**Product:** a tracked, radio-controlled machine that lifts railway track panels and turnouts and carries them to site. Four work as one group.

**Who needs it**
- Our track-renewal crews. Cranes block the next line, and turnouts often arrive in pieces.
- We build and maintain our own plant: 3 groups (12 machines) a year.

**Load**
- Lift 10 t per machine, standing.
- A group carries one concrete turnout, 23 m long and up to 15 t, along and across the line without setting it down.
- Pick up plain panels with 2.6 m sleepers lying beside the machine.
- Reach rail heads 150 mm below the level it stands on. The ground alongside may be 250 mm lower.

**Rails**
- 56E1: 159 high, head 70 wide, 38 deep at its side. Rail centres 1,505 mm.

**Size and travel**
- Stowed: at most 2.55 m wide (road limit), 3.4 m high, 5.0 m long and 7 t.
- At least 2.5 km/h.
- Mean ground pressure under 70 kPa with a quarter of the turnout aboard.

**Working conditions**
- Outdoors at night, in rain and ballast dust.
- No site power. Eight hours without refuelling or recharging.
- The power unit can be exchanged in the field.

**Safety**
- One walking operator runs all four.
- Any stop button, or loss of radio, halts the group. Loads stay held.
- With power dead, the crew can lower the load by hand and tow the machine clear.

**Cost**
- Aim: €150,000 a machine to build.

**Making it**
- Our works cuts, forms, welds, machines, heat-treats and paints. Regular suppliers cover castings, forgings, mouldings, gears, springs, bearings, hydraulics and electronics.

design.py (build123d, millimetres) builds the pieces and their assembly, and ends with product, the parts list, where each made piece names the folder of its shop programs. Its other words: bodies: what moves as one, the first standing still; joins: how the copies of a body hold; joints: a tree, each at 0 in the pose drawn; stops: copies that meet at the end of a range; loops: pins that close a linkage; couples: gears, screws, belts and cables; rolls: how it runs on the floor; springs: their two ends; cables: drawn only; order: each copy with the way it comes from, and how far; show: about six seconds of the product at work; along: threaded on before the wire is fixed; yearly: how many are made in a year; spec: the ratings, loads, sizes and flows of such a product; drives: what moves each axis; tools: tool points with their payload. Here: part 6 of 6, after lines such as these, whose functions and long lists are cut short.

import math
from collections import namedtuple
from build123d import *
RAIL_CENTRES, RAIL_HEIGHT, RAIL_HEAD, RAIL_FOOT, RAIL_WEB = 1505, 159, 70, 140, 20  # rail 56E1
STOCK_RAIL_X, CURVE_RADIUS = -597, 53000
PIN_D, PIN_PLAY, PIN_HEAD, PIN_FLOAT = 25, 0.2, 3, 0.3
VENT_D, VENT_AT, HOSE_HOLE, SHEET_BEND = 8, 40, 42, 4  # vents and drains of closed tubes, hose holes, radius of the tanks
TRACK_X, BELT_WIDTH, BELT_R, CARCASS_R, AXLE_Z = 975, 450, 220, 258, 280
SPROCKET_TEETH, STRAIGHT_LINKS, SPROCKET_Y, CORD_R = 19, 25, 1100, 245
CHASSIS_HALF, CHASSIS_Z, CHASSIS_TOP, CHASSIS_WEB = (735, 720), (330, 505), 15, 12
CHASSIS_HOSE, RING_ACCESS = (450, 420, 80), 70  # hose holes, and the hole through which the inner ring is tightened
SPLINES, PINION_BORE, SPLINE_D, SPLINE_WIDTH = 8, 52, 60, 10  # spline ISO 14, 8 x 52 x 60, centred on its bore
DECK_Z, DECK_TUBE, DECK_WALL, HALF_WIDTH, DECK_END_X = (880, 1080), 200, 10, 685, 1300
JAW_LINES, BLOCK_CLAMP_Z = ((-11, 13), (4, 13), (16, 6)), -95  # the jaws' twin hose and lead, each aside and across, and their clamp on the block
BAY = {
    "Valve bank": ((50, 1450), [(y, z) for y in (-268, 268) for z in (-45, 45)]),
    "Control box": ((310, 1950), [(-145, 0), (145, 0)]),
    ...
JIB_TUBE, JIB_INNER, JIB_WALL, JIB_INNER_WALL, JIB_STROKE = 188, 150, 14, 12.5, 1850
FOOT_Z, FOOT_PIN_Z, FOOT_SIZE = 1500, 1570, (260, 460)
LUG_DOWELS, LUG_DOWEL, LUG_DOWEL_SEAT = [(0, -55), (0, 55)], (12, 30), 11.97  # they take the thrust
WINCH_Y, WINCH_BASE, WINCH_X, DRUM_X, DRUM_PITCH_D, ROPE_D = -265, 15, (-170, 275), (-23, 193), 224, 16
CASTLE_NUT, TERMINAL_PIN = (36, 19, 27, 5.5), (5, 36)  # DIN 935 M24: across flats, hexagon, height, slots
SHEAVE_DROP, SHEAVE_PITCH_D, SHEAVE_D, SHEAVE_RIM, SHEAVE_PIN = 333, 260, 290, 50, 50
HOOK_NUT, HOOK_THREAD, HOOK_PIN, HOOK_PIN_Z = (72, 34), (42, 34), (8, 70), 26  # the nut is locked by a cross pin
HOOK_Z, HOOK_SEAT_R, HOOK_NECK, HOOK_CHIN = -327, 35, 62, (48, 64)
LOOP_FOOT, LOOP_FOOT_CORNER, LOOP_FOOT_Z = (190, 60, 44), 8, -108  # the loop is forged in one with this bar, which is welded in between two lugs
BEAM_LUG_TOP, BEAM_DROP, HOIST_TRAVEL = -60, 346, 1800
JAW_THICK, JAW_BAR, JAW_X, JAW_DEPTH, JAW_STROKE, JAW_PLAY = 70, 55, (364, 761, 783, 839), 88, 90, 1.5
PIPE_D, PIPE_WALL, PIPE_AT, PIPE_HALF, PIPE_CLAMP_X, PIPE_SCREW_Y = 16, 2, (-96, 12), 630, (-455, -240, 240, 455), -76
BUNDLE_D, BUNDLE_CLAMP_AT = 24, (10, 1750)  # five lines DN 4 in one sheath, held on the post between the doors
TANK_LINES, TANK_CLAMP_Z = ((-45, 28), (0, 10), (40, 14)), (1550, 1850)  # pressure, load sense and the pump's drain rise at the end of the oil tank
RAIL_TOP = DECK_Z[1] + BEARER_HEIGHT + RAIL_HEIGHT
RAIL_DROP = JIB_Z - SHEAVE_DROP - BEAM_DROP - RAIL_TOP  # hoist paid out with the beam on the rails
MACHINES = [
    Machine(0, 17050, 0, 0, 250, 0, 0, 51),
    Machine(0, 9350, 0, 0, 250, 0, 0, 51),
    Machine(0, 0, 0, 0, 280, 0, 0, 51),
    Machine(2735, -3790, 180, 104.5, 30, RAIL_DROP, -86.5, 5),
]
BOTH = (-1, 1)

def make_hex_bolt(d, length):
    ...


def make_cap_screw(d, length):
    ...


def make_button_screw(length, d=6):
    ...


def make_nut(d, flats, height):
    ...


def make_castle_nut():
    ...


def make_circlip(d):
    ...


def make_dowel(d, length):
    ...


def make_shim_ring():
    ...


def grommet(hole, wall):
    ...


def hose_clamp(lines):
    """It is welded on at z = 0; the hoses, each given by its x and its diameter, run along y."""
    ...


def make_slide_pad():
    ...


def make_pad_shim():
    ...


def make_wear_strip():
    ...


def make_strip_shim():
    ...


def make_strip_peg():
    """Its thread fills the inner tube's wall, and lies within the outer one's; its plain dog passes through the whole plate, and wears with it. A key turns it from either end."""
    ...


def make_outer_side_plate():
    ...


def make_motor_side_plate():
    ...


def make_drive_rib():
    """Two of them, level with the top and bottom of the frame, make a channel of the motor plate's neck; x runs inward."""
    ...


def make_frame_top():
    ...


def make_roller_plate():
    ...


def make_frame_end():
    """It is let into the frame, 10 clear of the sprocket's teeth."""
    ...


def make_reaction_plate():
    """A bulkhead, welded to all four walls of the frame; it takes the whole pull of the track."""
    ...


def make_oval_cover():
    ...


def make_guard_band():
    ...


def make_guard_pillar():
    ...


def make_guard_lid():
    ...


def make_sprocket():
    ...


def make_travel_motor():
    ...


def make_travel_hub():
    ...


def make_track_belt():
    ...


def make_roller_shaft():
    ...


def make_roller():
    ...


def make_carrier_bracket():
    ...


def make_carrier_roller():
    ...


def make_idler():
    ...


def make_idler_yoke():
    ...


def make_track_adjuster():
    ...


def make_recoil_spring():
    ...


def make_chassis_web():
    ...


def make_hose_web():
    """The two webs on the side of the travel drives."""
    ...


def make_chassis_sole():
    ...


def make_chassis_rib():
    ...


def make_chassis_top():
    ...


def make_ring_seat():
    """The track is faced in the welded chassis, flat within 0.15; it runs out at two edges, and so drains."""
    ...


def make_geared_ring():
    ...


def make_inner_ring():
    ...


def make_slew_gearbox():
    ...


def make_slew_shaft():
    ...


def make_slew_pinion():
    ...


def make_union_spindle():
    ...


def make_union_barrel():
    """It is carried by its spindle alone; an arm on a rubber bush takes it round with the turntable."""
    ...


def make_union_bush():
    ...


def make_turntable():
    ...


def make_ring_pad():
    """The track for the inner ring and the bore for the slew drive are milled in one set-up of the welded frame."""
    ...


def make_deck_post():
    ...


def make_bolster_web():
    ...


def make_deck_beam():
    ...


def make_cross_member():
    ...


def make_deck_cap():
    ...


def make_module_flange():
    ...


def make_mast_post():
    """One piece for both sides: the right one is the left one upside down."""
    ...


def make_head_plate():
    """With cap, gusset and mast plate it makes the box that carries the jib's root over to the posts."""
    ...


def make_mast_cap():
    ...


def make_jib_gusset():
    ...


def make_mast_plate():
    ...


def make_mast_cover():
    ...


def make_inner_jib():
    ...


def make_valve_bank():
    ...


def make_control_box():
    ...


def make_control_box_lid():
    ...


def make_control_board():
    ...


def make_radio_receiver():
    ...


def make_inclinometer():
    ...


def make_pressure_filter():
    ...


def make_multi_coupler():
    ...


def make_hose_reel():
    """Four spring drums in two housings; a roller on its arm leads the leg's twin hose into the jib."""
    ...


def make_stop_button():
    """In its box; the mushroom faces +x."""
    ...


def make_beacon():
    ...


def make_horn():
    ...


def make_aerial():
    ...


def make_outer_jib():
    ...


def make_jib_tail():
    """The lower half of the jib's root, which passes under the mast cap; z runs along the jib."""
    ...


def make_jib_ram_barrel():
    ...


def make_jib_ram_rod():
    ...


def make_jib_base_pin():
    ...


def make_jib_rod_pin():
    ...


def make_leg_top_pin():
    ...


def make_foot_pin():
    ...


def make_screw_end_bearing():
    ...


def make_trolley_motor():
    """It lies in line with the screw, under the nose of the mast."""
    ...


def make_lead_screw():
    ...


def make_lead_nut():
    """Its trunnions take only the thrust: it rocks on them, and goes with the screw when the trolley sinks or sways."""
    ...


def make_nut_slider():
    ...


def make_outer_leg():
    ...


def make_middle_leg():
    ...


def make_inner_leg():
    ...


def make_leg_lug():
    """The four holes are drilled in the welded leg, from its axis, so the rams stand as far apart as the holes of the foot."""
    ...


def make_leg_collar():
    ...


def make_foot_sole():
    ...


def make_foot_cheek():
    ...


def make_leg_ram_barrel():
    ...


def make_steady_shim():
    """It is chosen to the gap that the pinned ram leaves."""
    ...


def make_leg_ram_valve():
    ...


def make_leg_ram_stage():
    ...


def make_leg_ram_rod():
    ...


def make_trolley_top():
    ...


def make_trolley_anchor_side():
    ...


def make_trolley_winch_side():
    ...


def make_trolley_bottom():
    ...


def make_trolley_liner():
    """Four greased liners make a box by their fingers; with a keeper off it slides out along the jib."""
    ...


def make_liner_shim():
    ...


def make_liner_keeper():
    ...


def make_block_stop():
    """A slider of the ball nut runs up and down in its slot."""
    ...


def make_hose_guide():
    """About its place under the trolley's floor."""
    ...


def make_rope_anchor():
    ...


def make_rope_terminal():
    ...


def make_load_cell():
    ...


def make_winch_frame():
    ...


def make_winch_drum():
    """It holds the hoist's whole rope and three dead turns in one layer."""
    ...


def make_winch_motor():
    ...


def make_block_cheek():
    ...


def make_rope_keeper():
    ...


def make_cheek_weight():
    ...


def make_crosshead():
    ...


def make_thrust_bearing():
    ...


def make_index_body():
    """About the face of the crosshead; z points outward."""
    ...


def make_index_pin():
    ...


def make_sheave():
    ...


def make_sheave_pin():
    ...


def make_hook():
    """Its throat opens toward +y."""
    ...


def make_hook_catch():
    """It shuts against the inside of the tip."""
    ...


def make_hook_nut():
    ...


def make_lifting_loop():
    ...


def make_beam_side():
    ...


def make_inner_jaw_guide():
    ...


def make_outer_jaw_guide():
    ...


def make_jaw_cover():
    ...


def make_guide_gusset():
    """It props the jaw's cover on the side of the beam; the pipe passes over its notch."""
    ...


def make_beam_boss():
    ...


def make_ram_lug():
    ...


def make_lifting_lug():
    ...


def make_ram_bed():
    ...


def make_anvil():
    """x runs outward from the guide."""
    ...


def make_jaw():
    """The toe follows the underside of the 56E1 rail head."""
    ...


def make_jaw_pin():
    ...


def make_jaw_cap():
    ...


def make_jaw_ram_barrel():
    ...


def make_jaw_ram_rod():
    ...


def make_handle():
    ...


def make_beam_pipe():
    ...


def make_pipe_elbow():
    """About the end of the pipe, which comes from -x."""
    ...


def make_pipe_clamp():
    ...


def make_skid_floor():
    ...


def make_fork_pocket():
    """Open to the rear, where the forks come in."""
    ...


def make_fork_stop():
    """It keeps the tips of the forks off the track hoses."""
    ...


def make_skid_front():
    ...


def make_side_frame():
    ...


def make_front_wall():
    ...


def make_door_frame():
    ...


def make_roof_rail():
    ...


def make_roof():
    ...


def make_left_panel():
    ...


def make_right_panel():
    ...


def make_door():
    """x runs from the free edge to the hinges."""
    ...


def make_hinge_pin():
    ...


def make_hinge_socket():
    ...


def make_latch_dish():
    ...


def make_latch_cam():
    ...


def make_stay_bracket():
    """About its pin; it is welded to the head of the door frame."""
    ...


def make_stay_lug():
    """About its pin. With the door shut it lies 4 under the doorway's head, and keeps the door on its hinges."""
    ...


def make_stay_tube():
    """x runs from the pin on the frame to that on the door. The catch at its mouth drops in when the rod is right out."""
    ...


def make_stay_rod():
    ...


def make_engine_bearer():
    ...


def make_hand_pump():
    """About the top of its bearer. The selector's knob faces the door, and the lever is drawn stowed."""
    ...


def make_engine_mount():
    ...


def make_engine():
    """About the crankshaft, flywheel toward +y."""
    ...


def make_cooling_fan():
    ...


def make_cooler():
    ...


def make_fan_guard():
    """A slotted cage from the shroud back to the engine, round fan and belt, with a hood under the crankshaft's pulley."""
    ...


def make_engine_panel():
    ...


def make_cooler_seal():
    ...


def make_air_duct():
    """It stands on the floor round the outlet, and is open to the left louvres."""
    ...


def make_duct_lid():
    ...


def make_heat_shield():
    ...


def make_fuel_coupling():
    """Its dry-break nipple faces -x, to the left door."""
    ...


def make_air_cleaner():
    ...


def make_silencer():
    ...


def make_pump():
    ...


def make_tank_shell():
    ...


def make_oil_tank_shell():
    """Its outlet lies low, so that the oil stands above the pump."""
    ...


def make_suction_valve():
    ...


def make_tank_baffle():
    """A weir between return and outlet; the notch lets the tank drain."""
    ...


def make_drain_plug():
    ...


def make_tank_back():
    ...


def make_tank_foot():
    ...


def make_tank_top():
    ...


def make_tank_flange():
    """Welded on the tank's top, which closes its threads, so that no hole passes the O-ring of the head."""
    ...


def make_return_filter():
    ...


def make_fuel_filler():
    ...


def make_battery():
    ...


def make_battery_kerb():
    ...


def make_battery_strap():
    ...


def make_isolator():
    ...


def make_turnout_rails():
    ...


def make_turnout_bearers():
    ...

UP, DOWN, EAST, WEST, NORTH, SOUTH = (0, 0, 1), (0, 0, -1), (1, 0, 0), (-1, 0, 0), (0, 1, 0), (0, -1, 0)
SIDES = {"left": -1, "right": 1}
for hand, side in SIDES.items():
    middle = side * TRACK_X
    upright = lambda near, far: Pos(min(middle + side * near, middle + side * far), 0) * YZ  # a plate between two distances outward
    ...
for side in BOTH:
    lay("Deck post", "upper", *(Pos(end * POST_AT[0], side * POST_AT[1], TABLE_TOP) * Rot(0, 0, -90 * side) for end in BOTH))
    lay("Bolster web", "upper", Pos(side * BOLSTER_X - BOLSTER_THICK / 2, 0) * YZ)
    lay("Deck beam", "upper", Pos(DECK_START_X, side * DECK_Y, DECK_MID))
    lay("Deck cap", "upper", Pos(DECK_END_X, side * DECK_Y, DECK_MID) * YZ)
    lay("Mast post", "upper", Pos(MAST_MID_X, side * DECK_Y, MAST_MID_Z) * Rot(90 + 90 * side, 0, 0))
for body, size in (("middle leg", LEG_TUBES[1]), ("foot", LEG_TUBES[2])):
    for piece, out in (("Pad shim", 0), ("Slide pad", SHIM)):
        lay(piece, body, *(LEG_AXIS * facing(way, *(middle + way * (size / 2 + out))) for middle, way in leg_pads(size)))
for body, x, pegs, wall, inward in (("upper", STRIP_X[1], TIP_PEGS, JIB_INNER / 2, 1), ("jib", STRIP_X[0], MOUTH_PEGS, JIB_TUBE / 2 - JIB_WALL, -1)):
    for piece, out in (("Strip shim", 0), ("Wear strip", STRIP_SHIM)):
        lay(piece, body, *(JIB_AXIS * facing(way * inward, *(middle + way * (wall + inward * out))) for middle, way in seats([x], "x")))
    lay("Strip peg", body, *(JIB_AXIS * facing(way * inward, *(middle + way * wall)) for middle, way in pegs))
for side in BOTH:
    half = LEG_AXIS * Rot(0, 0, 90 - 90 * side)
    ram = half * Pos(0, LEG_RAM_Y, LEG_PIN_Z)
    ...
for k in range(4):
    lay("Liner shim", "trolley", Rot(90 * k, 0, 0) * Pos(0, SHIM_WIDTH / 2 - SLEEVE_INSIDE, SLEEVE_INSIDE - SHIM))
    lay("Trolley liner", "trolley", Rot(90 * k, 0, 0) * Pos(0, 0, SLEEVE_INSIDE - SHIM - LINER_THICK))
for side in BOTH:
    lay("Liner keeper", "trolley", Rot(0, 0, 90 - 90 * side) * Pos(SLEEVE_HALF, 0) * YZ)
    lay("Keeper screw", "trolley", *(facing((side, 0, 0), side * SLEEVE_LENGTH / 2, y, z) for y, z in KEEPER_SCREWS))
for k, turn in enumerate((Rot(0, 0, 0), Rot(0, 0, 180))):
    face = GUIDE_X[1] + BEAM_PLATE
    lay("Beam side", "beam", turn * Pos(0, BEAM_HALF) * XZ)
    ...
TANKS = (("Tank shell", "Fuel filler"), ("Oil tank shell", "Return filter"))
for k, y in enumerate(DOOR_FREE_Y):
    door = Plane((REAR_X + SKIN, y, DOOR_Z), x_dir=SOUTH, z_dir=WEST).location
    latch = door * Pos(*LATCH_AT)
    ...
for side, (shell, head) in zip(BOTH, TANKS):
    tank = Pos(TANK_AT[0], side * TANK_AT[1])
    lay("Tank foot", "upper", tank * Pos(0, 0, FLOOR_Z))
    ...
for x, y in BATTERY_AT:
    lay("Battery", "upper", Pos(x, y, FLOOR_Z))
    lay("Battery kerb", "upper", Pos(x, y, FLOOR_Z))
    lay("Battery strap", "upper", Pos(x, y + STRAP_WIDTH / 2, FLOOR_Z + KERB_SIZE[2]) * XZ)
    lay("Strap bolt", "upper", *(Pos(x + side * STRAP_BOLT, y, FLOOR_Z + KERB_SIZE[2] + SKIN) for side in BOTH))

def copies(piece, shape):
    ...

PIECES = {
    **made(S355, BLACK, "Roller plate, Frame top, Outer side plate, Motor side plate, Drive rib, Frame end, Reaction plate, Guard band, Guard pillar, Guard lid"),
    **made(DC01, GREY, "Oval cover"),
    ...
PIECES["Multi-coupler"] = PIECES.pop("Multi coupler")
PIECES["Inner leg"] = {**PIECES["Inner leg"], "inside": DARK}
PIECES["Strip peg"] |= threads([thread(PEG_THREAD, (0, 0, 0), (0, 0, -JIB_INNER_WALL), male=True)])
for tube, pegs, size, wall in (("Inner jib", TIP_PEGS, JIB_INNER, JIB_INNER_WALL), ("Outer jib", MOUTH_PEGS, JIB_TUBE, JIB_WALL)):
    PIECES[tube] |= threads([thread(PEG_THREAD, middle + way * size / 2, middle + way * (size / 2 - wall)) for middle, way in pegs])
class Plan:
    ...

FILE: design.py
    # ------------------------------------------------------------ order of assembly
    def order(self):
        every, one = self.all, self.one

        def put(what, way=UP, travel=60, frame="upper", **more):
            return {"put": every(*what.split(", ")) if isinstance(what, str) else what, "from": self.way(frame, way), "travel": travel, **more}

        def via(what, *moves, frame="upper"):
            return {"put": every(*what.split(", ")) if isinstance(what, str) else what, "path": [self.way(frame, move) for move in moves]}

        def first(what):
            return {"put": every(what) if isinstance(what, str) else what}

        def group(name, steps, way=UP, travel=60, frame="upper"):
            return [{"group": self.name(name), "steps": steps}, put(["@" + self.name(name)], way, travel, frame)]

        def both(what, way, travel=60, frame="upper"):
            """The first half of the copies comes from that way, the second from the opposite one."""
            return [put(every(*what.split(", "), share=(k, 2)), tuple(-side * v for v in way), travel, frame) for k, side in enumerate(BOTH)]

        def all_round(what, half, ways):
            """One half of the copies of each piece, which go on the four faces of a tube."""
            return [put(every(piece, share=(4 * half + k, 8)), way, 20) for k, way in enumerate(ways) for piece in what.split(", ")]

        def track_frame(k, side):
            out, back = (side, 0, 0), (-side, 0, 0)
            step = lambda piece, way: put(every(piece, share=(k, 2)), way, 200, "chassis")
            steps = [first([one("Roller plate", k)]), step("Reaction plate", UP), step("Motor side plate", back), step("Outer side plate", out), step("Frame top", UP), step("Frame end", NORTH), step("Guard pillar", back), step("Guard band", back)]
            return group(f"track frame {k + 1}", steps, out, 200, "chassis")

        low, leg_faces, jib_faces = "chassis", (NORTH, SOUTH, EAST, WEST), (NORTH, SOUTH, UP, DOWN)
        undercarriage = [
            first("Chassis top"), put("Chassis rib", DOWN, 200), put("Chassis web, Hose web", DOWN, 350), put("Chassis sole", DOWN, 200), put("Ring seat"),
            *track_frame(0, -1), *track_frame(1, 1), *both("Drive rib", EAST, 200, low), *both("Web grommet", SOUTH, 20, low),
            put("Idler, Idler yoke, Track adjuster, Recoil spring", SOUTH, 1100, low), put("Adjuster bolt"),
            put("Roller shaft, Track roller", DOWN, 120), put("Roller bolt", DOWN, 80), put("Carrier bracket, Carrier roller", UP, 120), put("Carrier bolt", UP, 80),
            *both("Travel motor, Travel hub", WEST, 480, low), *both("Travel motor bolt", EAST, 200, low), *both("Sprocket", WEST, 200, low), *both("Sprocket bolt", WEST, 200, low),
            *both("Guard lid", EAST, 40, low), *both("Guard bolt", EAST, 40, low), *both("Oval cover", WEST, 40, low), *both("Cover bolt", WEST, 40, low),
            {"put": every("Track belt"), "in_place": "wound"},  # the endless belt is levered on with its adjuster slack
        ]
        upper_frame = [
            first("Turntable"), put("Ring pad", DOWN), put("Deck post, Bolster web"), put("Deck beam"), put("Cross member", UP, 220), put("Deck cap", EAST), put("Module flange", WEST), put("Mast post"),
            put("Mast plate", WEST), put("Jib gusset", UP, 200), put("Head plate", UP, 170), put("Inner jib", EAST, 300), put("Mast cap"),
            put("Geared ring, Inner ring", DOWN, 100), put("Inner ring bolt", DOWN, 120),
            put("Slew gearbox, Slew shaft", UP, 550), via("Gearbox bolt", (0, 0, 500), (0, 900, 0)), put("Slew pinion", DOWN, 90), put("Pinion circlip", DOWN, 20),
        ]
        mast_cover = [first("Mast cover"), put("Stop button, Beacon, Horn, Aerial", EAST), put("Panel nut", WEST)]
        foot = [first("Foot sole"), put("Inner leg"), *both("Foot cheek", WEST), *all_round("Pad shim, Slide pad", 1, leg_faces)]
        middle_leg = [first("Leg collar"), put("Middle leg"), *all_round("Pad shim, Slide pad", 0, leg_faces)]
        sleeve = [first("Trolley bottom"), put("Trolley winch side, Trolley anchor side"), put("Trolley top"), put("Rope anchor", NORTH), put("Block stop", DOWN),
                  put("Liner shim", EAST, 620), put("Trolley liner", EAST, 620), *both("Liner keeper", WEST), *both("Keeper screw", WEST), put("Hose guide", DOWN), put("Hose guide bolt", DOWN, 120),
                  put("Rope terminal", DOWN, 170), put("Load cell"), put("Terminal nut"), put("Terminal pin", EAST, 320), put("Winch frame, Winch drum, Winch motor", SOUTH, 120), put("Winch bolt", SOUTH)]
        jib = [
            first("Outer leg"), put("Outer jib", WEST), put("Jib tail", WEST), *both("Leg lug", SOUTH),
            put("Hose grommet", NORTH, 20),
            *group("middle leg set", middle_leg, DOWN, 1460), *group("foot set", foot, DOWN, 1480),
            *both("Steady shim", SOUTH, 150), *both("Leg ram barrel, Leg ram stage, Leg ram rod", SOUTH, 150), *both("Steady bolt", SOUTH, 200), *both("Leg ram valve", SOUTH), *both("Valve screw", SOUTH),
            *(via(every("Gland bolt", share=(k, 2)), (0, 0, 40), (0, 200 * side, 0)) for k, side in enumerate(BOTH)),
            put("Leg top pin, Foot pin", WEST, 190), put(every("Shim ring")[2:], EAST, 20), put(every("Pin circlip")[2:6], EAST, 20), *group("trolley set", sleeve, WEST, 1400),
            put("Thrust dowel", DOWN), put("Lead screw, Lead nut, Nut slider, Screw end bearing, Trolley motor", DOWN, 110), put("Support bolt", DOWN, 150),
        ]
        doors = [step for k in range(2) for step in (
            {"group": self.name(f"door set {k + 1}"), "steps": [first([one("Door", k)]), put(every("Hinge socket", share=(k, 2)), WEST)]},
            via(["@" + self.name(f"door set {k + 1}")], (0, 0, 25), (-100, 0, 0)))]
        tanks = [step for k, (shell, head) in enumerate(TANKS) for step in group(f"tank {k + 1}", [
            first([one("Tank foot", k)]), put(shell), put([one("Tank baffle", k)], EAST, 170), put([one("Tank back", k)], EAST), put([one("Tank top", k)]), put([one("Tank flange", k)]), *[put("Suction valve", WEST), put("Tank hose clamp", NORTH)] * k,
            put([one("Drain plug", k)], DOWN), put(head, UP, 1000), put(every("Tank head bolt", share=(k, 2)))], UP, 1500)]
        power_pack = [first(every("Engine", "Cooler", "Cooling fan", "Fan guard", "Engine panel", "Air cleaner", "Silencer")), via("Pump", (0, 20, 0), (300, 0, 0)), put("Pump bolt", NORTH, 40), put("Cooler seal", SOUTH)]
        module = [
            first("Skid floor"), put("Fork pocket", DOWN), put("Fork stop", EAST), put("Engine bearer, Battery kerb"), put("Skid front", EAST), *both("Side frame", SOUTH), put("Front wall", EAST),
            put("Air duct", UP, 1500), put("Duct lid", UP, 400), put("Heat shield", UP, 1500), put("Roof rail"), put("Door frame", WEST), put("Hinge pin", WEST), put("Bundle clamp", UP, 700),
            put("Module dowel", EAST), *doors, via("Latch dish, Latch cam", (60, 0, 0), (0, 0, 900)), put("Latch screw", WEST, 20),
            put("Isolator", UP, 1500), put("Isolator bolt"), put("Battery", UP, 1500), put("Battery strap", UP, 1500), put("Strap bolt"), *tanks,
            put(every("Tank bolt")[:3]), via([one("Tank bolt", 3)], (0, 0, 320), (0, 200, 0)), put("Hand pump", UP, 1500), put("Hand pump bolt", UP, 120),
            via("Stay bracket, Stay tube, Stay rod, Stay lug", (80, 0, 0), (0, 0, 200)), put("Engine mount"), *group("power pack", power_pack, UP, 1520),
            *(via(every("Engine bolt", share=(k, 2)), (0, 0, 40), (35 * side, 0, 0), (0, 0, 900), (-35 * side, 0, 0), (0, 0, 500)) for k, side in enumerate(BOTH)),
            via("Fuel coupling", (0, 30, 0), (0, 0, 600)), put("Coupling nut", SOUTH, 240), put("Left panel", SOUTH), put("Right panel", NORTH), *both("Panel screw", SOUTH, 20), put("Roof"), put("Roof screw", UP, 20),
        ]
        machine = [
            *undercarriage, *group("upper frame", upper_frame, UP, 120), put("Geared ring bolt", DOWN, 100), put("Union spindle, Union barrel", UP, 600), put("Union bush", UP, 500), via("Union arm bolt", (0, 0, 500), (0, 1500, 0)), put("Union foot bolt", DOWN),
            via("Hose reel", (0, 0, -135), (400, 0, 0)), put(every(*(unit for unit in BAY if unit != "Hose reel")), EAST, 230), put("Unit bolt", EAST, 220), put("Control board", EAST, 200), put("Board screw", EAST, 200), put("Control box lid", EAST, 130), put("Lid screw", EAST, 130),
            *group("cover set", mast_cover, EAST, 190), put("Mast cover screw", EAST, 20),
            put("Jib ram barrel, Jib ram rod", EAST, 3100), put("Jib base pin", SOUTH, 170), put([one("Shim ring", 0)], NORTH, 20), put([one("Pin circlip", 0)], NORTH, 20),
            *all_round("Strip peg, Strip shim, Wear strip", 0, jib_faces),
            # With the jib drawn out by 400, the plates of its mouth are pushed in with a stepped drift, which brings their holes under the pegs. Here they come before the jib
            *all_round("Wear strip, Strip shim", 1, jib_faces), *group("jib set", jib, EAST, 3150), *all_round("Strip peg", 1, jib_faces),
            put("Jib rod pin", UP, 200), put([one("Shim ring", 1)], DOWN, 20), put([one("Pin circlip", 1)], DOWN, 20),
            *group("power module", module, WEST, 80), via("Module bolt", (300, 0, 0), (0, 0, 300), (0, 2000, 0)),
        ]
        top = "beam"
        pipes = [step for k, side in enumerate(BOTH) for step in group(f"pipe set {k + 1}", [
            first([one("Beam pipe", k)]), *(put([clamp], (math.copysign(1, -side * x), 0, 0), 420, top) for x, clamp in sorted(zip(PIPE_CLAMP_X, every("Pipe clamp", share=(k, 2))), key=lambda pair: abs(pair[0]))),
            *(put([elbow], (-side * end, 0, 0), 30, top) for end, elbow in zip(BOTH, every("Pipe elbow", share=(k, 2))))], UP, 200)]
        beam = [
            first([one("Beam side", 0)]), *group("lifting set", [first("Lifting loop"), *both("Lifting lug", EAST, 60, top)], SOUTH, 60, top),
            put("Outer jaw guide", SOUTH, 60, top), put("Inner jaw guide", SOUTH, 60, top), put("Ram bed", UP, 200, top), put([one("Beam side", 1)], SOUTH, 60, top),
            *both("Anvil, Handle", EAST, 100, top), put("Jaw cover, Ram lug", UP, 200), put("Guide gusset", UP, 200), *both("Beam boss", NORTH, 60, top),
            {**via("Hook", (0, -20, 24), (0, -15, 90), (0, 0, 250), frame=top), "turn": {"at": self.point(top, 0, -8, BEAM_DROP + HOOK_Z + 8), "axis": self.way(top, WEST), "angle": 88}},
            via("Hook catch", (0, 0, 11), (0, 25, 0), (0, 0, 250), frame=top),
            *pipes, put("Pipe clamp screw"), put("Jaw ram barrel, Jaw ram rod", UP, 300), put("Jaw ram bolt", UP, 300),
            *group("hook block", [first("Crosshead"), *both("Block cheek", EAST), *both("Cheek weight", EAST), *both("Rope keeper", NORTH), put("Block hose clamp", EAST)], UP, 200),
            put("Index body, Index pin", NORTH, 120), put("Thrust bearing", UP, 350), put("Hook nut", UP, 350), put("Hook nut pin", NORTH, 200, "hook nut"), put("Sheave", UP, 300), put("Sheave pin", WEST, 120), put("Sheave circlip", EAST, 20),
        ]
        away, under = ((0, 0, 1500), []) if self.machine.drop else ((0, 1500, 0), [(0, 0, -100)])
        jaws = [step for k in range(2) for step in (
            {"group": self.name(f"jaw set {k + 1}"), "steps": [first([one("Jaw", k)]), put([one("Jaw cap", k)])]},
            via(["@" + self.name(f"jaw set {k + 1}")], (380, 0, 0), *under, away, frame=f"jaw {k + 1}"),
            via([one("Jaw pin", k)], (0, 0, 250), away, frame=f"jaw {k + 1}"), via([one("Pin circlip", 6 + k)], (0, 0, -6), (0, -56 * BOTH[k], 0), (0, 0, 300), away, frame=f"jaw {k + 1}"))]
        return [
            *group("carrier", machine, WEST, 5000),
            {"group": self.name("beam set"), "steps": beam}, via(["@" + self.name("beam set")], (0, 0, self.machine.drop - 3), (0, -1500, 0)), *jaws,  # the block passes 2 under the trolley's stops
        ]


HOIST_RATIO = math.pi * DRUM_PITCH_D / 360 / 2  # mm of hook a degree of drum, on two falls
PLANS = [Plan(index) for index in range(len(MACHINES))]
TURNOUT = ["Turnout bearers-1", "Turnout rails-1"]
SEATS = [seat for plan in PLANS for seat in plan.all("Deck beam" if plan.machine.jib else "Cross member")]  # what the bearers lie on


def gathered(method):
    return [item for plan in PLANS for item in method(plan)]


def all_bodies():
    bodies = {"load": list(TURNOUT)}
    for plan in PLANS:
        for body, names in plan.bodies().items():
            bodies.setdefault(body, []).extend(names)
    return bodies


def together(moves, units=range(len(MACHINES))):
    """The same move on several machines."""
    return {PLANS[k].name(joint): value for k in units for joint, value in moves.items()}


def winch_turn(drop):
    return round(drop / HOIST_RATIO - 0.05, 1)


def show():
    side_three, first, third, last = range(3), [0], [2], [3]
    jaws = lambda value, units: together({"jaw 1": value, "jaw 2": value}, units)
    legs = lambda stroke: together({"leg": stroke, "foot": stroke}, side_three)
    tracks = lambda turn, units: together({"left track": turn, "right track": turn}, units)
    opening, gripping, travel = MACHINES[0].jaws, MACHINES[3].jaws, 2500
    turn = round(math.degrees(travel / CORD_R))
    steer = lambda angle: together({"slew": angle, "left track": round(angle * TRACK_X / CORD_R), "right track": -round(angle * TRACK_X / CORD_R)})
    over_rails = STOCK_RAIL_X + RAIL_CENTRES / 2 - MACHINES[0].trolley
    steps = [
        ({**together({"telescope": 900}, third), **together({"trolley": over_rails}, first), **jaws(JAW_STROKE - opening, side_three), **jaws(JAW_STROKE - gripping, last)}, 0.8),
        ({**legs(FOOT_Z / 2), **together({"winch": winch_turn(-200)}, last)}, 1),
        ({**together({"winch": winch_turn(RAIL_DROP)}, first), **together({"winch": winch_turn(45), "trolley": 600}, [1]), **together({"winch": winch_turn(45), "trolley": -650}, third), **together({"winch": 0}, last)}, 0.9),
        ({**jaws(gripping - opening, first), **jaws(0, last)}, 0.4),
        ({**legs(0), **steer(60)}, 0.9),
        ({**steer(0), **together({"telescope": 0, "trolley": 0, "winch": 0}, third)}, 0.7),
        ({"roll": travel, **tracks(turn, [0, 1]), **tracks(-turn, last)}, 1.8),
    ]
    return [{"move": move, "seconds": seconds} for move, seconds in steps]


if __name__ == "__main__":
    m6x12, m8x16, m8x20 = make_button_screw(12), make_hex_bolt(8, 16), make_hex_bolt(8, 20)
    m12x30, m12x70 = make_hex_bolt(12, 30), make_hex_bolt(12, 70)
    assembly = Compound(children=[
        *copies("Roller plate", make_roller_plate()),  # Roller plate
        *copies("Frame top", make_frame_top()),  # Frame top
        *copies("Outer side plate", make_outer_side_plate()),  # Outer side plate
        *copies("Motor side plate", make_motor_side_plate()),  # Motor side plate
        *copies("Drive rib", make_drive_rib()),  # Drive rib
        *copies("Frame end", make_frame_end()),  # Frame end
        *copies("Reaction plate", make_reaction_plate()),  # Reaction plate
        *copies("Guard band", make_guard_band()),  # Guard band
        *copies("Guard pillar", make_guard_pillar()),  # Guard pillar
        *copies("Guard lid", make_guard_lid()),  # Guard lid
        *copies("Guard bolt", m8x16),  # Guard bolt
        *copies("Oval cover", make_oval_cover()),  # Oval cover
        *copies("Cover bolt", m8x16),  # Cover bolt
        *copies("Travel motor", make_travel_motor()),  # Travel motor
        *copies("Travel motor bolt", make_hex_bolt(16, 45)),  # Travel motor bolt
        *copies("Travel hub", make_travel_hub()),  # Travel hub
        *copies("Sprocket", make_sprocket()),  # Sprocket
        *copies("Sprocket bolt", make_hex_bolt(16, 50)),  # Sprocket bolt
        *copies("Track belt", make_track_belt()),  # Track belt
        *copies("Idler", make_idler()),  # Idler
        *copies("Idler yoke", make_idler_yoke()),  # Idler yoke
        *copies("Track adjuster", make_track_adjuster()),  # Track adjuster
        *copies("Recoil spring", make_recoil_spring()),  # Recoil spring
        *copies("Adjuster bolt", m12x30),  # Adjuster bolt
        *copies("Roller shaft", make_roller_shaft()),  # Roller shaft
        *copies("Track roller", make_roller()),  # Track roller
        *copies("Roller bolt", m12x70),  # Roller bolt
        *copies("Carrier bracket", make_carrier_bracket()),  # Carrier bracket
        *copies("Carrier roller", make_carrier_roller()),  # Carrier roller
        *copies("Carrier bolt", m12x70),  # Carrier bolt
        *copies("Chassis web", make_chassis_web()),  # Chassis web
        *copies("Hose web", make_hose_web()),  # Hose web
        *copies("Web grommet", grommet(CHASSIS_HOSE[2], CHASSIS_WEB)),  # Web grommet
        *copies("Chassis sole", make_chassis_sole()),  # Chassis sole
        *copies("Chassis rib", make_chassis_rib()),  # Chassis rib
        *copies("Chassis top", make_chassis_top()),  # Chassis top
        *copies("Ring seat", make_ring_seat()),  # Ring seat
        *copies("Geared ring", make_geared_ring()),  # Geared ring
        *copies("Geared ring bolt", make_hex_bolt(20, 70)),  # Geared ring bolt
        *copies("Union spindle", make_union_spindle()),  # Union spindle
        *copies("Union foot bolt", m12x30),  # Union foot bolt
        *copies("Inner ring", make_inner_ring()),  # Inner ring
        *copies("Inner ring bolt", make_hex_bolt(20, 100)),  # Inner ring bolt
        *copies("Union barrel", make_union_barrel()),  # Union barrel
        *copies("Union bush", make_union_bush()),  # Union bush
        *copies("Union arm bolt", make_hex_bolt(12, 55)),  # Union arm bolt
        *copies("Slew gearbox", make_slew_gearbox()),  # Slew gearbox
        *copies("Gearbox bolt", make_hex_bolt(16, 45)),  # Gearbox bolt
        *copies("Slew shaft", make_slew_shaft()),  # Slew shaft
        *copies("Slew pinion", make_slew_pinion()),  # Slew pinion
        *copies("Pinion circlip", make_circlip(SPLINE_D)),  # Pinion circlip
        *copies("Turntable", make_turntable()),  # Turntable
        *copies("Ring pad", make_ring_pad()),  # Ring pad
        *copies("Deck post", make_deck_post()),  # Deck post
        *copies("Bolster web", make_bolster_web()),  # Bolster web
        *copies("Deck beam", make_deck_beam()),  # Deck beam
        *copies("Deck cap", make_deck_cap()),  # Deck cap
        *copies("Mast post", make_mast_post()),  # Mast post
        *copies("Cross member", make_cross_member()),  # Cross member
        *copies("Module flange", make_module_flange()),  # Module flange
        *copies("Head plate", make_head_plate()),  # Head plate
        *copies("Mast cap", make_mast_cap()),  # Mast cap
        *copies("Jib gusset", make_jib_gusset()),  # Jib gusset
        *copies("Mast plate", make_mast_plate()),  # Mast plate
        *copies("Inner jib", make_inner_jib()),  # Inner jib
        *copies("Valve bank", make_valve_bank()),  # Valve bank
        *copies("Unit bolt", m8x16),  # Unit bolt
        *copies("Control box", make_control_box()),  # Control box
        *copies("Radio receiver", make_radio_receiver()),  # Radio receiver
        *copies("Inclinometer", make_inclinometer()),  # Inclinometer
        *copies("Pressure filter", make_pressure_filter()),  # Pressure filter
        *copies("Multi-coupler", make_multi_coupler()),  # Multi-coupler
        *copies("Hose reel", make_hose_reel()),  # Hose reel
        *copies("Control board", make_control_board()),  # Control board
        *copies("Board screw", make_cap_screw(4, 10)),  # Board screw
        *copies("Control box lid", make_control_box_lid()),  # Control box lid
        *copies("Lid screw", make_cap_screw(4, 16)),  # Lid screw
        *copies("Mast cover", make_mast_cover()),  # Mast cover
        *copies("Mast cover screw", m6x12),  # Mast cover screw
        *copies("Stop button", make_stop_button()),  # Stop button
        *copies("Panel nut", make_nut(22, 30, 5)),  # Panel nut
        *copies("Beacon", make_beacon()),  # Beacon
        *copies("Horn", make_horn()),  # Horn
        *copies("Aerial", make_aerial()),  # Aerial
        *copies("Slide pad", make_slide_pad()),  # Slide pad
        *copies("Pad shim", make_pad_shim()),  # Pad shim
        *copies("Wear strip", make_wear_strip()),  # Wear strip
        *copies("Strip shim", make_strip_shim()),  # Strip shim
        *copies("Strip peg", make_strip_peg()),  # Strip peg
        *copies("Jib ram barrel", make_jib_ram_barrel()),  # Jib ram barrel
        *copies("Jib ram rod", make_jib_ram_rod()),  # Jib ram rod
        *copies("Jib base pin", make_jib_base_pin()),  # Jib base pin
        *copies("Pin circlip", make_circlip(PIN_D)),  # Pin circlip
        *copies("Shim ring", make_shim_ring()),  # Shim ring
        *copies("Jib rod pin", make_jib_rod_pin()),  # Jib rod pin
        *copies("Outer jib", make_outer_jib()),  # Outer jib
        *copies("Jib tail", make_jib_tail()),  # Jib tail
        *copies("Hose grommet", grommet(HOSE_HOLE, JIB_WALL)),  # Hose grommet
        *copies("Screw end bearing", make_screw_end_bearing()),  # Screw end bearing
        *copies("Trolley motor", make_trolley_motor()),  # Trolley motor
        *copies("Lead screw", make_lead_screw()),  # Lead screw
        *copies("Support bolt", make_hex_bolt(10, 30)),  # Support bolt
        *copies("Thrust dowel", make_dowel(*LUG_DOWEL)),  # Thrust dowel
        *copies("Outer leg", make_outer_leg()),  # Outer leg
        *copies("Middle leg", make_middle_leg()),  # Middle leg
        *copies("Leg collar", make_leg_collar()),  # Leg collar
        *copies("Inner leg", make_inner_leg()),  # Inner leg
        *copies("Foot sole", make_foot_sole()),  # Foot sole
        *copies("Leg lug", make_leg_lug()),  # Leg lug
        *copies("Foot cheek", make_foot_cheek()),  # Foot cheek
        *copies("Leg ram barrel", make_leg_ram_barrel()),  # Leg ram barrel
        *copies("Leg ram valve", make_leg_ram_valve()),  # Leg ram valve
        *copies("Valve screw", make_cap_screw(6, 50)),  # Valve screw
        *copies("Leg ram stage", make_leg_ram_stage()),  # Leg ram stage
        *copies("Leg ram rod", make_leg_ram_rod()),  # Leg ram rod
        *copies("Steady bolt", m8x16),  # Steady bolt
        *copies("Steady shim", make_steady_shim()),  # Steady shim
        *copies("Gland bolt", m8x20),  # Gland bolt
        *copies("Leg top pin", make_leg_top_pin()),  # Leg top pin
        *copies("Foot pin", make_foot_pin()),  # Foot pin
        *copies("Trolley top", make_trolley_top()),  # Trolley top
        *copies("Trolley bottom", make_trolley_bottom()),  # Trolley bottom
        *copies("Trolley winch side", make_trolley_winch_side()),  # Trolley winch side
        *copies("Trolley anchor side", make_trolley_anchor_side()),  # Trolley anchor side
        *copies("Lead nut", make_lead_nut()),  # Lead nut
        *copies("Nut slider", make_nut_slider()),  # Nut slider
        *copies("Liner shim", make_liner_shim()),  # Liner shim
        *copies("Trolley liner", make_trolley_liner()),  # Trolley liner
        *copies("Liner keeper", make_liner_keeper()),  # Liner keeper
        *copies("Keeper screw", make_button_screw(20, 8)),  # Keeper screw
        *copies("Block stop", make_block_stop()),  # Block stop
        *copies("Hose guide", make_hose_guide()),  # Hose guide
        *copies("Hose guide bolt", m8x16),  # Hose guide bolt
        *copies("Rope anchor", make_rope_anchor()),  # Rope anchor
        *copies("Rope terminal", make_rope_terminal()),  # Rope terminal
        *copies("Load cell", make_load_cell()),  # Load cell
        *copies("Terminal nut", make_castle_nut()),  # Terminal nut
        *copies("Terminal pin", make_dowel(*TERMINAL_PIN)),  # Terminal pin
        *copies("Winch frame", make_winch_frame()),  # Winch frame
        *copies("Winch motor", make_winch_motor()),  # Winch motor
        *copies("Winch drum", make_winch_drum()),  # Winch drum
        *copies("Winch bolt", make_hex_bolt(16, 30)),  # Winch bolt
        *copies("Block cheek", make_block_cheek()),  # Block cheek
        *copies("Cheek weight", make_cheek_weight()),  # Cheek weight
        *copies("Rope keeper", make_rope_keeper()),  # Rope keeper
        *copies("Crosshead", make_crosshead()),  # Crosshead
        *copies("Block hose clamp", hose_clamp(JAW_LINES)),  # Block hose clamp
        *copies("Thrust bearing", make_thrust_bearing()),  # Thrust bearing
        *copies("Index body", make_index_body()),  # Index body
        *copies("Index pin", make_index_pin()),  # Index pin
        *copies("Sheave", make_sheave()),  # Sheave
        *copies("Sheave pin", make_sheave_pin()),  # Sheave pin
        *copies("Sheave circlip", make_circlip(SHEAVE_PIN)),  # Sheave circlip
        *copies("Hook", make_hook()),  # Hook
        *copies("Hook catch", make_hook_catch()),  # Hook catch
        *copies("Hook nut", make_hook_nut()),  # Hook nut
        *copies("Hook nut pin", make_dowel(*HOOK_PIN)),  # Hook nut pin
        *copies("Lifting loop", make_lifting_loop()),  # Lifting loop
        *copies("Lifting lug", make_lifting_lug()),  # Lifting lug
        *copies("Beam side", make_beam_side()),  # Beam side
        *copies("Inner jaw guide", make_inner_jaw_guide()),  # Inner jaw guide
        *copies("Outer jaw guide", make_outer_jaw_guide()),  # Outer jaw guide
        *copies("Ram bed", make_ram_bed()),  # Ram bed
        *copies("Jaw cover", make_jaw_cover()),  # Jaw cover
        *copies("Guide gusset", make_guide_gusset()),  # Guide gusset
        *copies("Beam boss", make_beam_boss()),  # Beam boss
        *copies("Ram lug", make_ram_lug()),  # Ram lug
        *copies("Anvil", make_anvil()),  # Anvil
        *copies("Handle", make_handle()),  # Handle
        *copies("Jaw ram barrel", make_jaw_ram_barrel()),  # Jaw ram barrel
        *copies("Jaw ram bolt", m12x30),  # Jaw ram bolt
        *copies("Jaw ram rod", make_jaw_ram_rod()),  # Jaw ram rod
        *copies("Jaw", make_jaw()),  # Jaw
        *copies("Jaw pin", make_jaw_pin()),  # Jaw pin
        *copies("Jaw cap", make_jaw_cap()),  # Jaw cap
        *copies("Beam pipe", make_beam_pipe()),  # Beam pipe
        *copies("Pipe elbow", make_pipe_elbow()),  # Pipe elbow
        *copies("Pipe clamp", make_pipe_clamp()),  # Pipe clamp
        *copies("Pipe clamp screw", make_cap_screw(6, 45)),  # Pipe clamp screw
        *copies("Skid floor", make_skid_floor()),  # Skid floor
        *copies("Fork pocket", make_fork_pocket()),  # Fork pocket
        *copies("Fork stop", make_fork_stop()),  # Fork stop
        *copies("Skid front", make_skid_front()),  # Skid front
        *copies("Front wall", make_front_wall()),  # Front wall
        *copies("Door frame", make_door_frame()),  # Door frame
        *copies("Side frame", make_side_frame()),  # Side frame
        *copies("Roof rail", make_roof_rail()),  # Roof rail
        *copies("Roof", make_roof()),  # Roof
        *copies("Roof screw", m6x12),  # Roof screw
        *copies("Left panel", make_left_panel()),  # Left panel
        *copies("Right panel", make_right_panel()),  # Right panel
        *copies("Panel screw", make_button_screw(8)),  # Panel screw
        *copies("Module bolt", make_hex_bolt(20, 45)),  # Module bolt
        *copies("Module dowel", make_dowel(20, 50)),  # Module dowel
        *copies("Door", make_door()),  # Door
        *copies("Hinge pin", make_hinge_pin()),  # Hinge pin
        *copies("Hinge socket", make_hinge_socket()),  # Hinge socket
        *copies("Latch dish", make_latch_dish()),  # Latch dish
        *copies("Latch cam", make_latch_cam()),  # Latch cam
        *copies("Latch screw", make_button_screw(10)),  # Latch screw
        *copies("Stay bracket", make_stay_bracket()),  # Stay bracket
        *copies("Stay tube", make_stay_tube()),  # Stay tube
        *copies("Stay rod", make_stay_rod()),  # Stay rod
        *copies("Stay lug", make_stay_lug()),  # Stay lug

        *copies("Engine bearer", make_engine_bearer()),  # Engine bearer
        *copies("Engine mount", make_engine_mount()),  # Engine mount
        *copies("Engine bolt", m12x30),  # Engine bolt
        *copies("Engine", make_engine()),  # Engine
        *copies("Cooler", make_cooler()),  # Cooler
        *copies("Fan guard", make_fan_guard()),  # Fan guard
        *copies("Engine panel", make_engine_panel()),  # Engine panel
        *copies("Air cleaner", make_air_cleaner()),  # Air cleaner
        *copies("Silencer", make_silencer()),  # Silencer
        *copies("Cooler seal", make_cooler_seal()),  # Cooler seal
        *copies("Air duct", make_air_duct()),  # Air duct
        *copies("Duct lid", make_duct_lid()),  # Duct lid
        *copies("Heat shield", make_heat_shield()),  # Heat shield
        *copies("Fuel coupling", make_fuel_coupling()),  # Fuel coupling
        *copies("Coupling nut", make_nut(22, 30, 5)),  # Coupling nut
        *copies("Suction valve", make_suction_valve()),  # Suction valve
        *copies("Cooling fan", make_cooling_fan()),  # Cooling fan
        *copies("Pump", make_pump()),  # Pump
        *copies("Pump bolt", m12x30),  # Pump bolt
        *copies("Hand pump", make_hand_pump()),  # Hand pump
        *copies("Hand pump bolt", m8x16),  # Hand pump bolt
        *copies("Bundle clamp", hose_clamp([(0, BUNDLE_D)])),  # Bundle clamp
        *copies("Tank hose clamp", hose_clamp(TANK_LINES)),  # Tank hose clamp
        *copies("Tank foot", make_tank_foot()),  # Tank foot
        *copies("Tank shell", make_tank_shell()),  # Tank shell
        *copies("Oil tank shell", make_oil_tank_shell()),  # Oil tank shell
        *copies("Tank baffle", make_tank_baffle()),  # Tank baffle
        *copies("Drain plug", make_drain_plug()),  # Drain plug
        *copies("Tank back", make_tank_back()),  # Tank back
        *copies("Tank top", make_tank_top()),  # Tank top
        *copies("Tank flange", make_tank_flange()),  # Tank flange
        *copies("Fuel filler", make_fuel_filler()),  # Fuel filler
        *copies("Tank head bolt", m8x16),  # Tank head bolt
        *copies("Tank bolt", m8x20),  # Tank bolt
        *copies("Return filter", make_return_filter()),  # Return filter
        *copies("Battery", make_battery()),  # Battery
        *copies("Battery kerb", make_battery_kerb()),  # Battery kerb
        *copies("Battery strap", make_battery_strap()),  # Battery strap
        *copies("Strap bolt", m8x16),  # Strap bolt
        *copies("Isolator", make_isolator()),  # Isolator
        *copies("Isolator bolt", m8x20),  # Isolator bolt
        Pos(0, 0, DECK_Z[1]) * make_turnout_bearers(),  # Turnout bearers-1
        Pos(0, 0, RAIL_TOP) * make_turnout_rails(),  # Turnout rails-1
    ])

product = {
    "name": "Tracked rail panel carrier robots with slewing half-gantry, linked group of four",
    "yearly": 3,  # groups of four machines
    "pieces": PIECES,
    "bodies": all_bodies(),
    # The turnout lies on the decks by its weight. Its rails are clipped to its bearers
    "joins": gathered(Plan.joins) + [[TURNOUT[0], other, "rests"] for other in (TURNOUT[1], *SEATS)],
    "joints": gathered(Plan.joints),
    "loops": gathered(Plan.loops),
    "stops": gathered(Plan.stops),
    "couples": gathered(Plan.couples),
    "springs": gathered(Plan.springs),
    "drives": gathered(Plan.drives),
    # 10 t anywhere along the jib, with the foot on its mat on firm ground, once the leg's pressure sensor shows that it bears. Until then the load cell limits the moment
    # about the mast to 45 kN m, 70% of what tips the machine. A turnout too wide for the portal is taken over its end, at plain gauge.
    "tools": [{"on": plan.one("Lifting loop"), "at": plan.point("beam", 0, 0, LOOP_FOOT_Z), "payload_kg": 10000} for plan in PLANS],
    "rolls": {"along": [0, 1, 0], "wheels": [[PLANS[2].name(f"{hand} track"), PLANS[2].one("Sprocket", k)] for k, hand in enumerate(SIDES)]},
    # Supply of each machine
    #   oil, 250 bar, 100 L/min: load-sensing pump on the 42 kW engine, multi-coupler, pressure filter, valve bank; back through cooler and return filter.
    #     At high pressure the pump's power limiter takes back the flow, so that the engine doesn't stall
    #   oil, 25 bar: the bank's pilot supply, for the high range of the tracks and for the slew brake in free slew
    #   drain: from the cases of both travel motors and of the slew drive to the bank's drain gallery, and by a line of its own to the tank
    #   24 V, 250 A: two batteries and the alternator, isolator, starter (35 mm2)
    #   24 V, 7.5 A: from the batteries by the isolator's second pole and 15 A fuse to the engine's monitor and, through the multi-coupler (1.5 mm2), to board J1 and its 7.5 A fuse
    #   24 V, 3 A: board J2 through both stop relays, with CAN, to the valve bank's eight actuators, its two-speed valve and its dump valve
    #   24 V, 0.2 A: board J9 through both stop relays to the engine's run and start relays
    #   24 V, 0.8 A: board J8 through both stop relays to the free-slew valve; J8 also reads the winch's upper limit switch
    #   24 V, 0.5 A: board J3, with CAN, to receiver, inclinometer, load cell, the pressure sensors of filter and leg, the plunger's sensor
    #     and the encoders of slew, tracks, rams, ball screw and winch
    #   5 V, 0.1 A: converter on the board, for its controller and CAN transceiver
    # Drivers: one valve section each for winch, both leg rams, telescope, trolley, both jaws, slew and the two tracks. A twin hose and a lead
    #   reach each motor or ram: those of the tracks through the rotary union; those of leg, trolley, winch and jaws from the spring reel,
    #   which pays out what telescope, trolley and hoist take.
    # Brakes are spring-applied and lifted by their motor's own pressure; the rams have load-holding valves. The free-slew valve joins the
    #   slew motor's ports and gives its brake the pilot pressure.
    # The monitor reads the engine's speed, coolant and oil pressure, the oil's level and temperature and the fuel's level. It shows them at the
    #   right door, sends them by CAN (J1) to the controller, which warns by horn and remote, and stops the engine at their limits.
    # The engine's fan draws air through the floor, the doors and the right louvres, and blows it through the cooler into the duct. It leaves
    #   by the left louvres and the floor, 0.14 m2 in all: 8 m/s for 40 kW. The tanks stand behind a bulkhead, and fuel is filled at the left door.
    # The two stop buttons (J4, J5) and the receiver's two stop relays (J7) lie in series with the coils of both relays. The receiver drops out on a
    #   stop at the remote or on any machine of the group, and on loss of signal. That cuts the supply of the valve bank and of the engine's relays
    #   without the controller: the dump valve opens, every brake falls in, the fuel solenoid shuts and the starter is dead. Opening the isolator
    #   does the same. J6 switches beacon (0.4 A) and horn (0.5 A).
    # Recovery needs neither engine nor current: at the right door, behind the cabinet and away from the load, the hand pump's selector feeds
    #   hoist down, hoist up, jaws open, leg up or telescope in, past the spools. Its pressure lifts the brake or opens the load-holding valve;
    #   100 strokes lower the hook by 235, or raise the leg. The travel drives are then disconnected at their hubs for towing.
    "cables": gathered(Plan.cables),
    "order": [{"put": TURNOUT}, *gathered(Plan.order)],
    "show": show(),
    "spec": {"grams": 4 * 5_900_000, "volts": 24, "use": "vehicle, outdoor"},
}
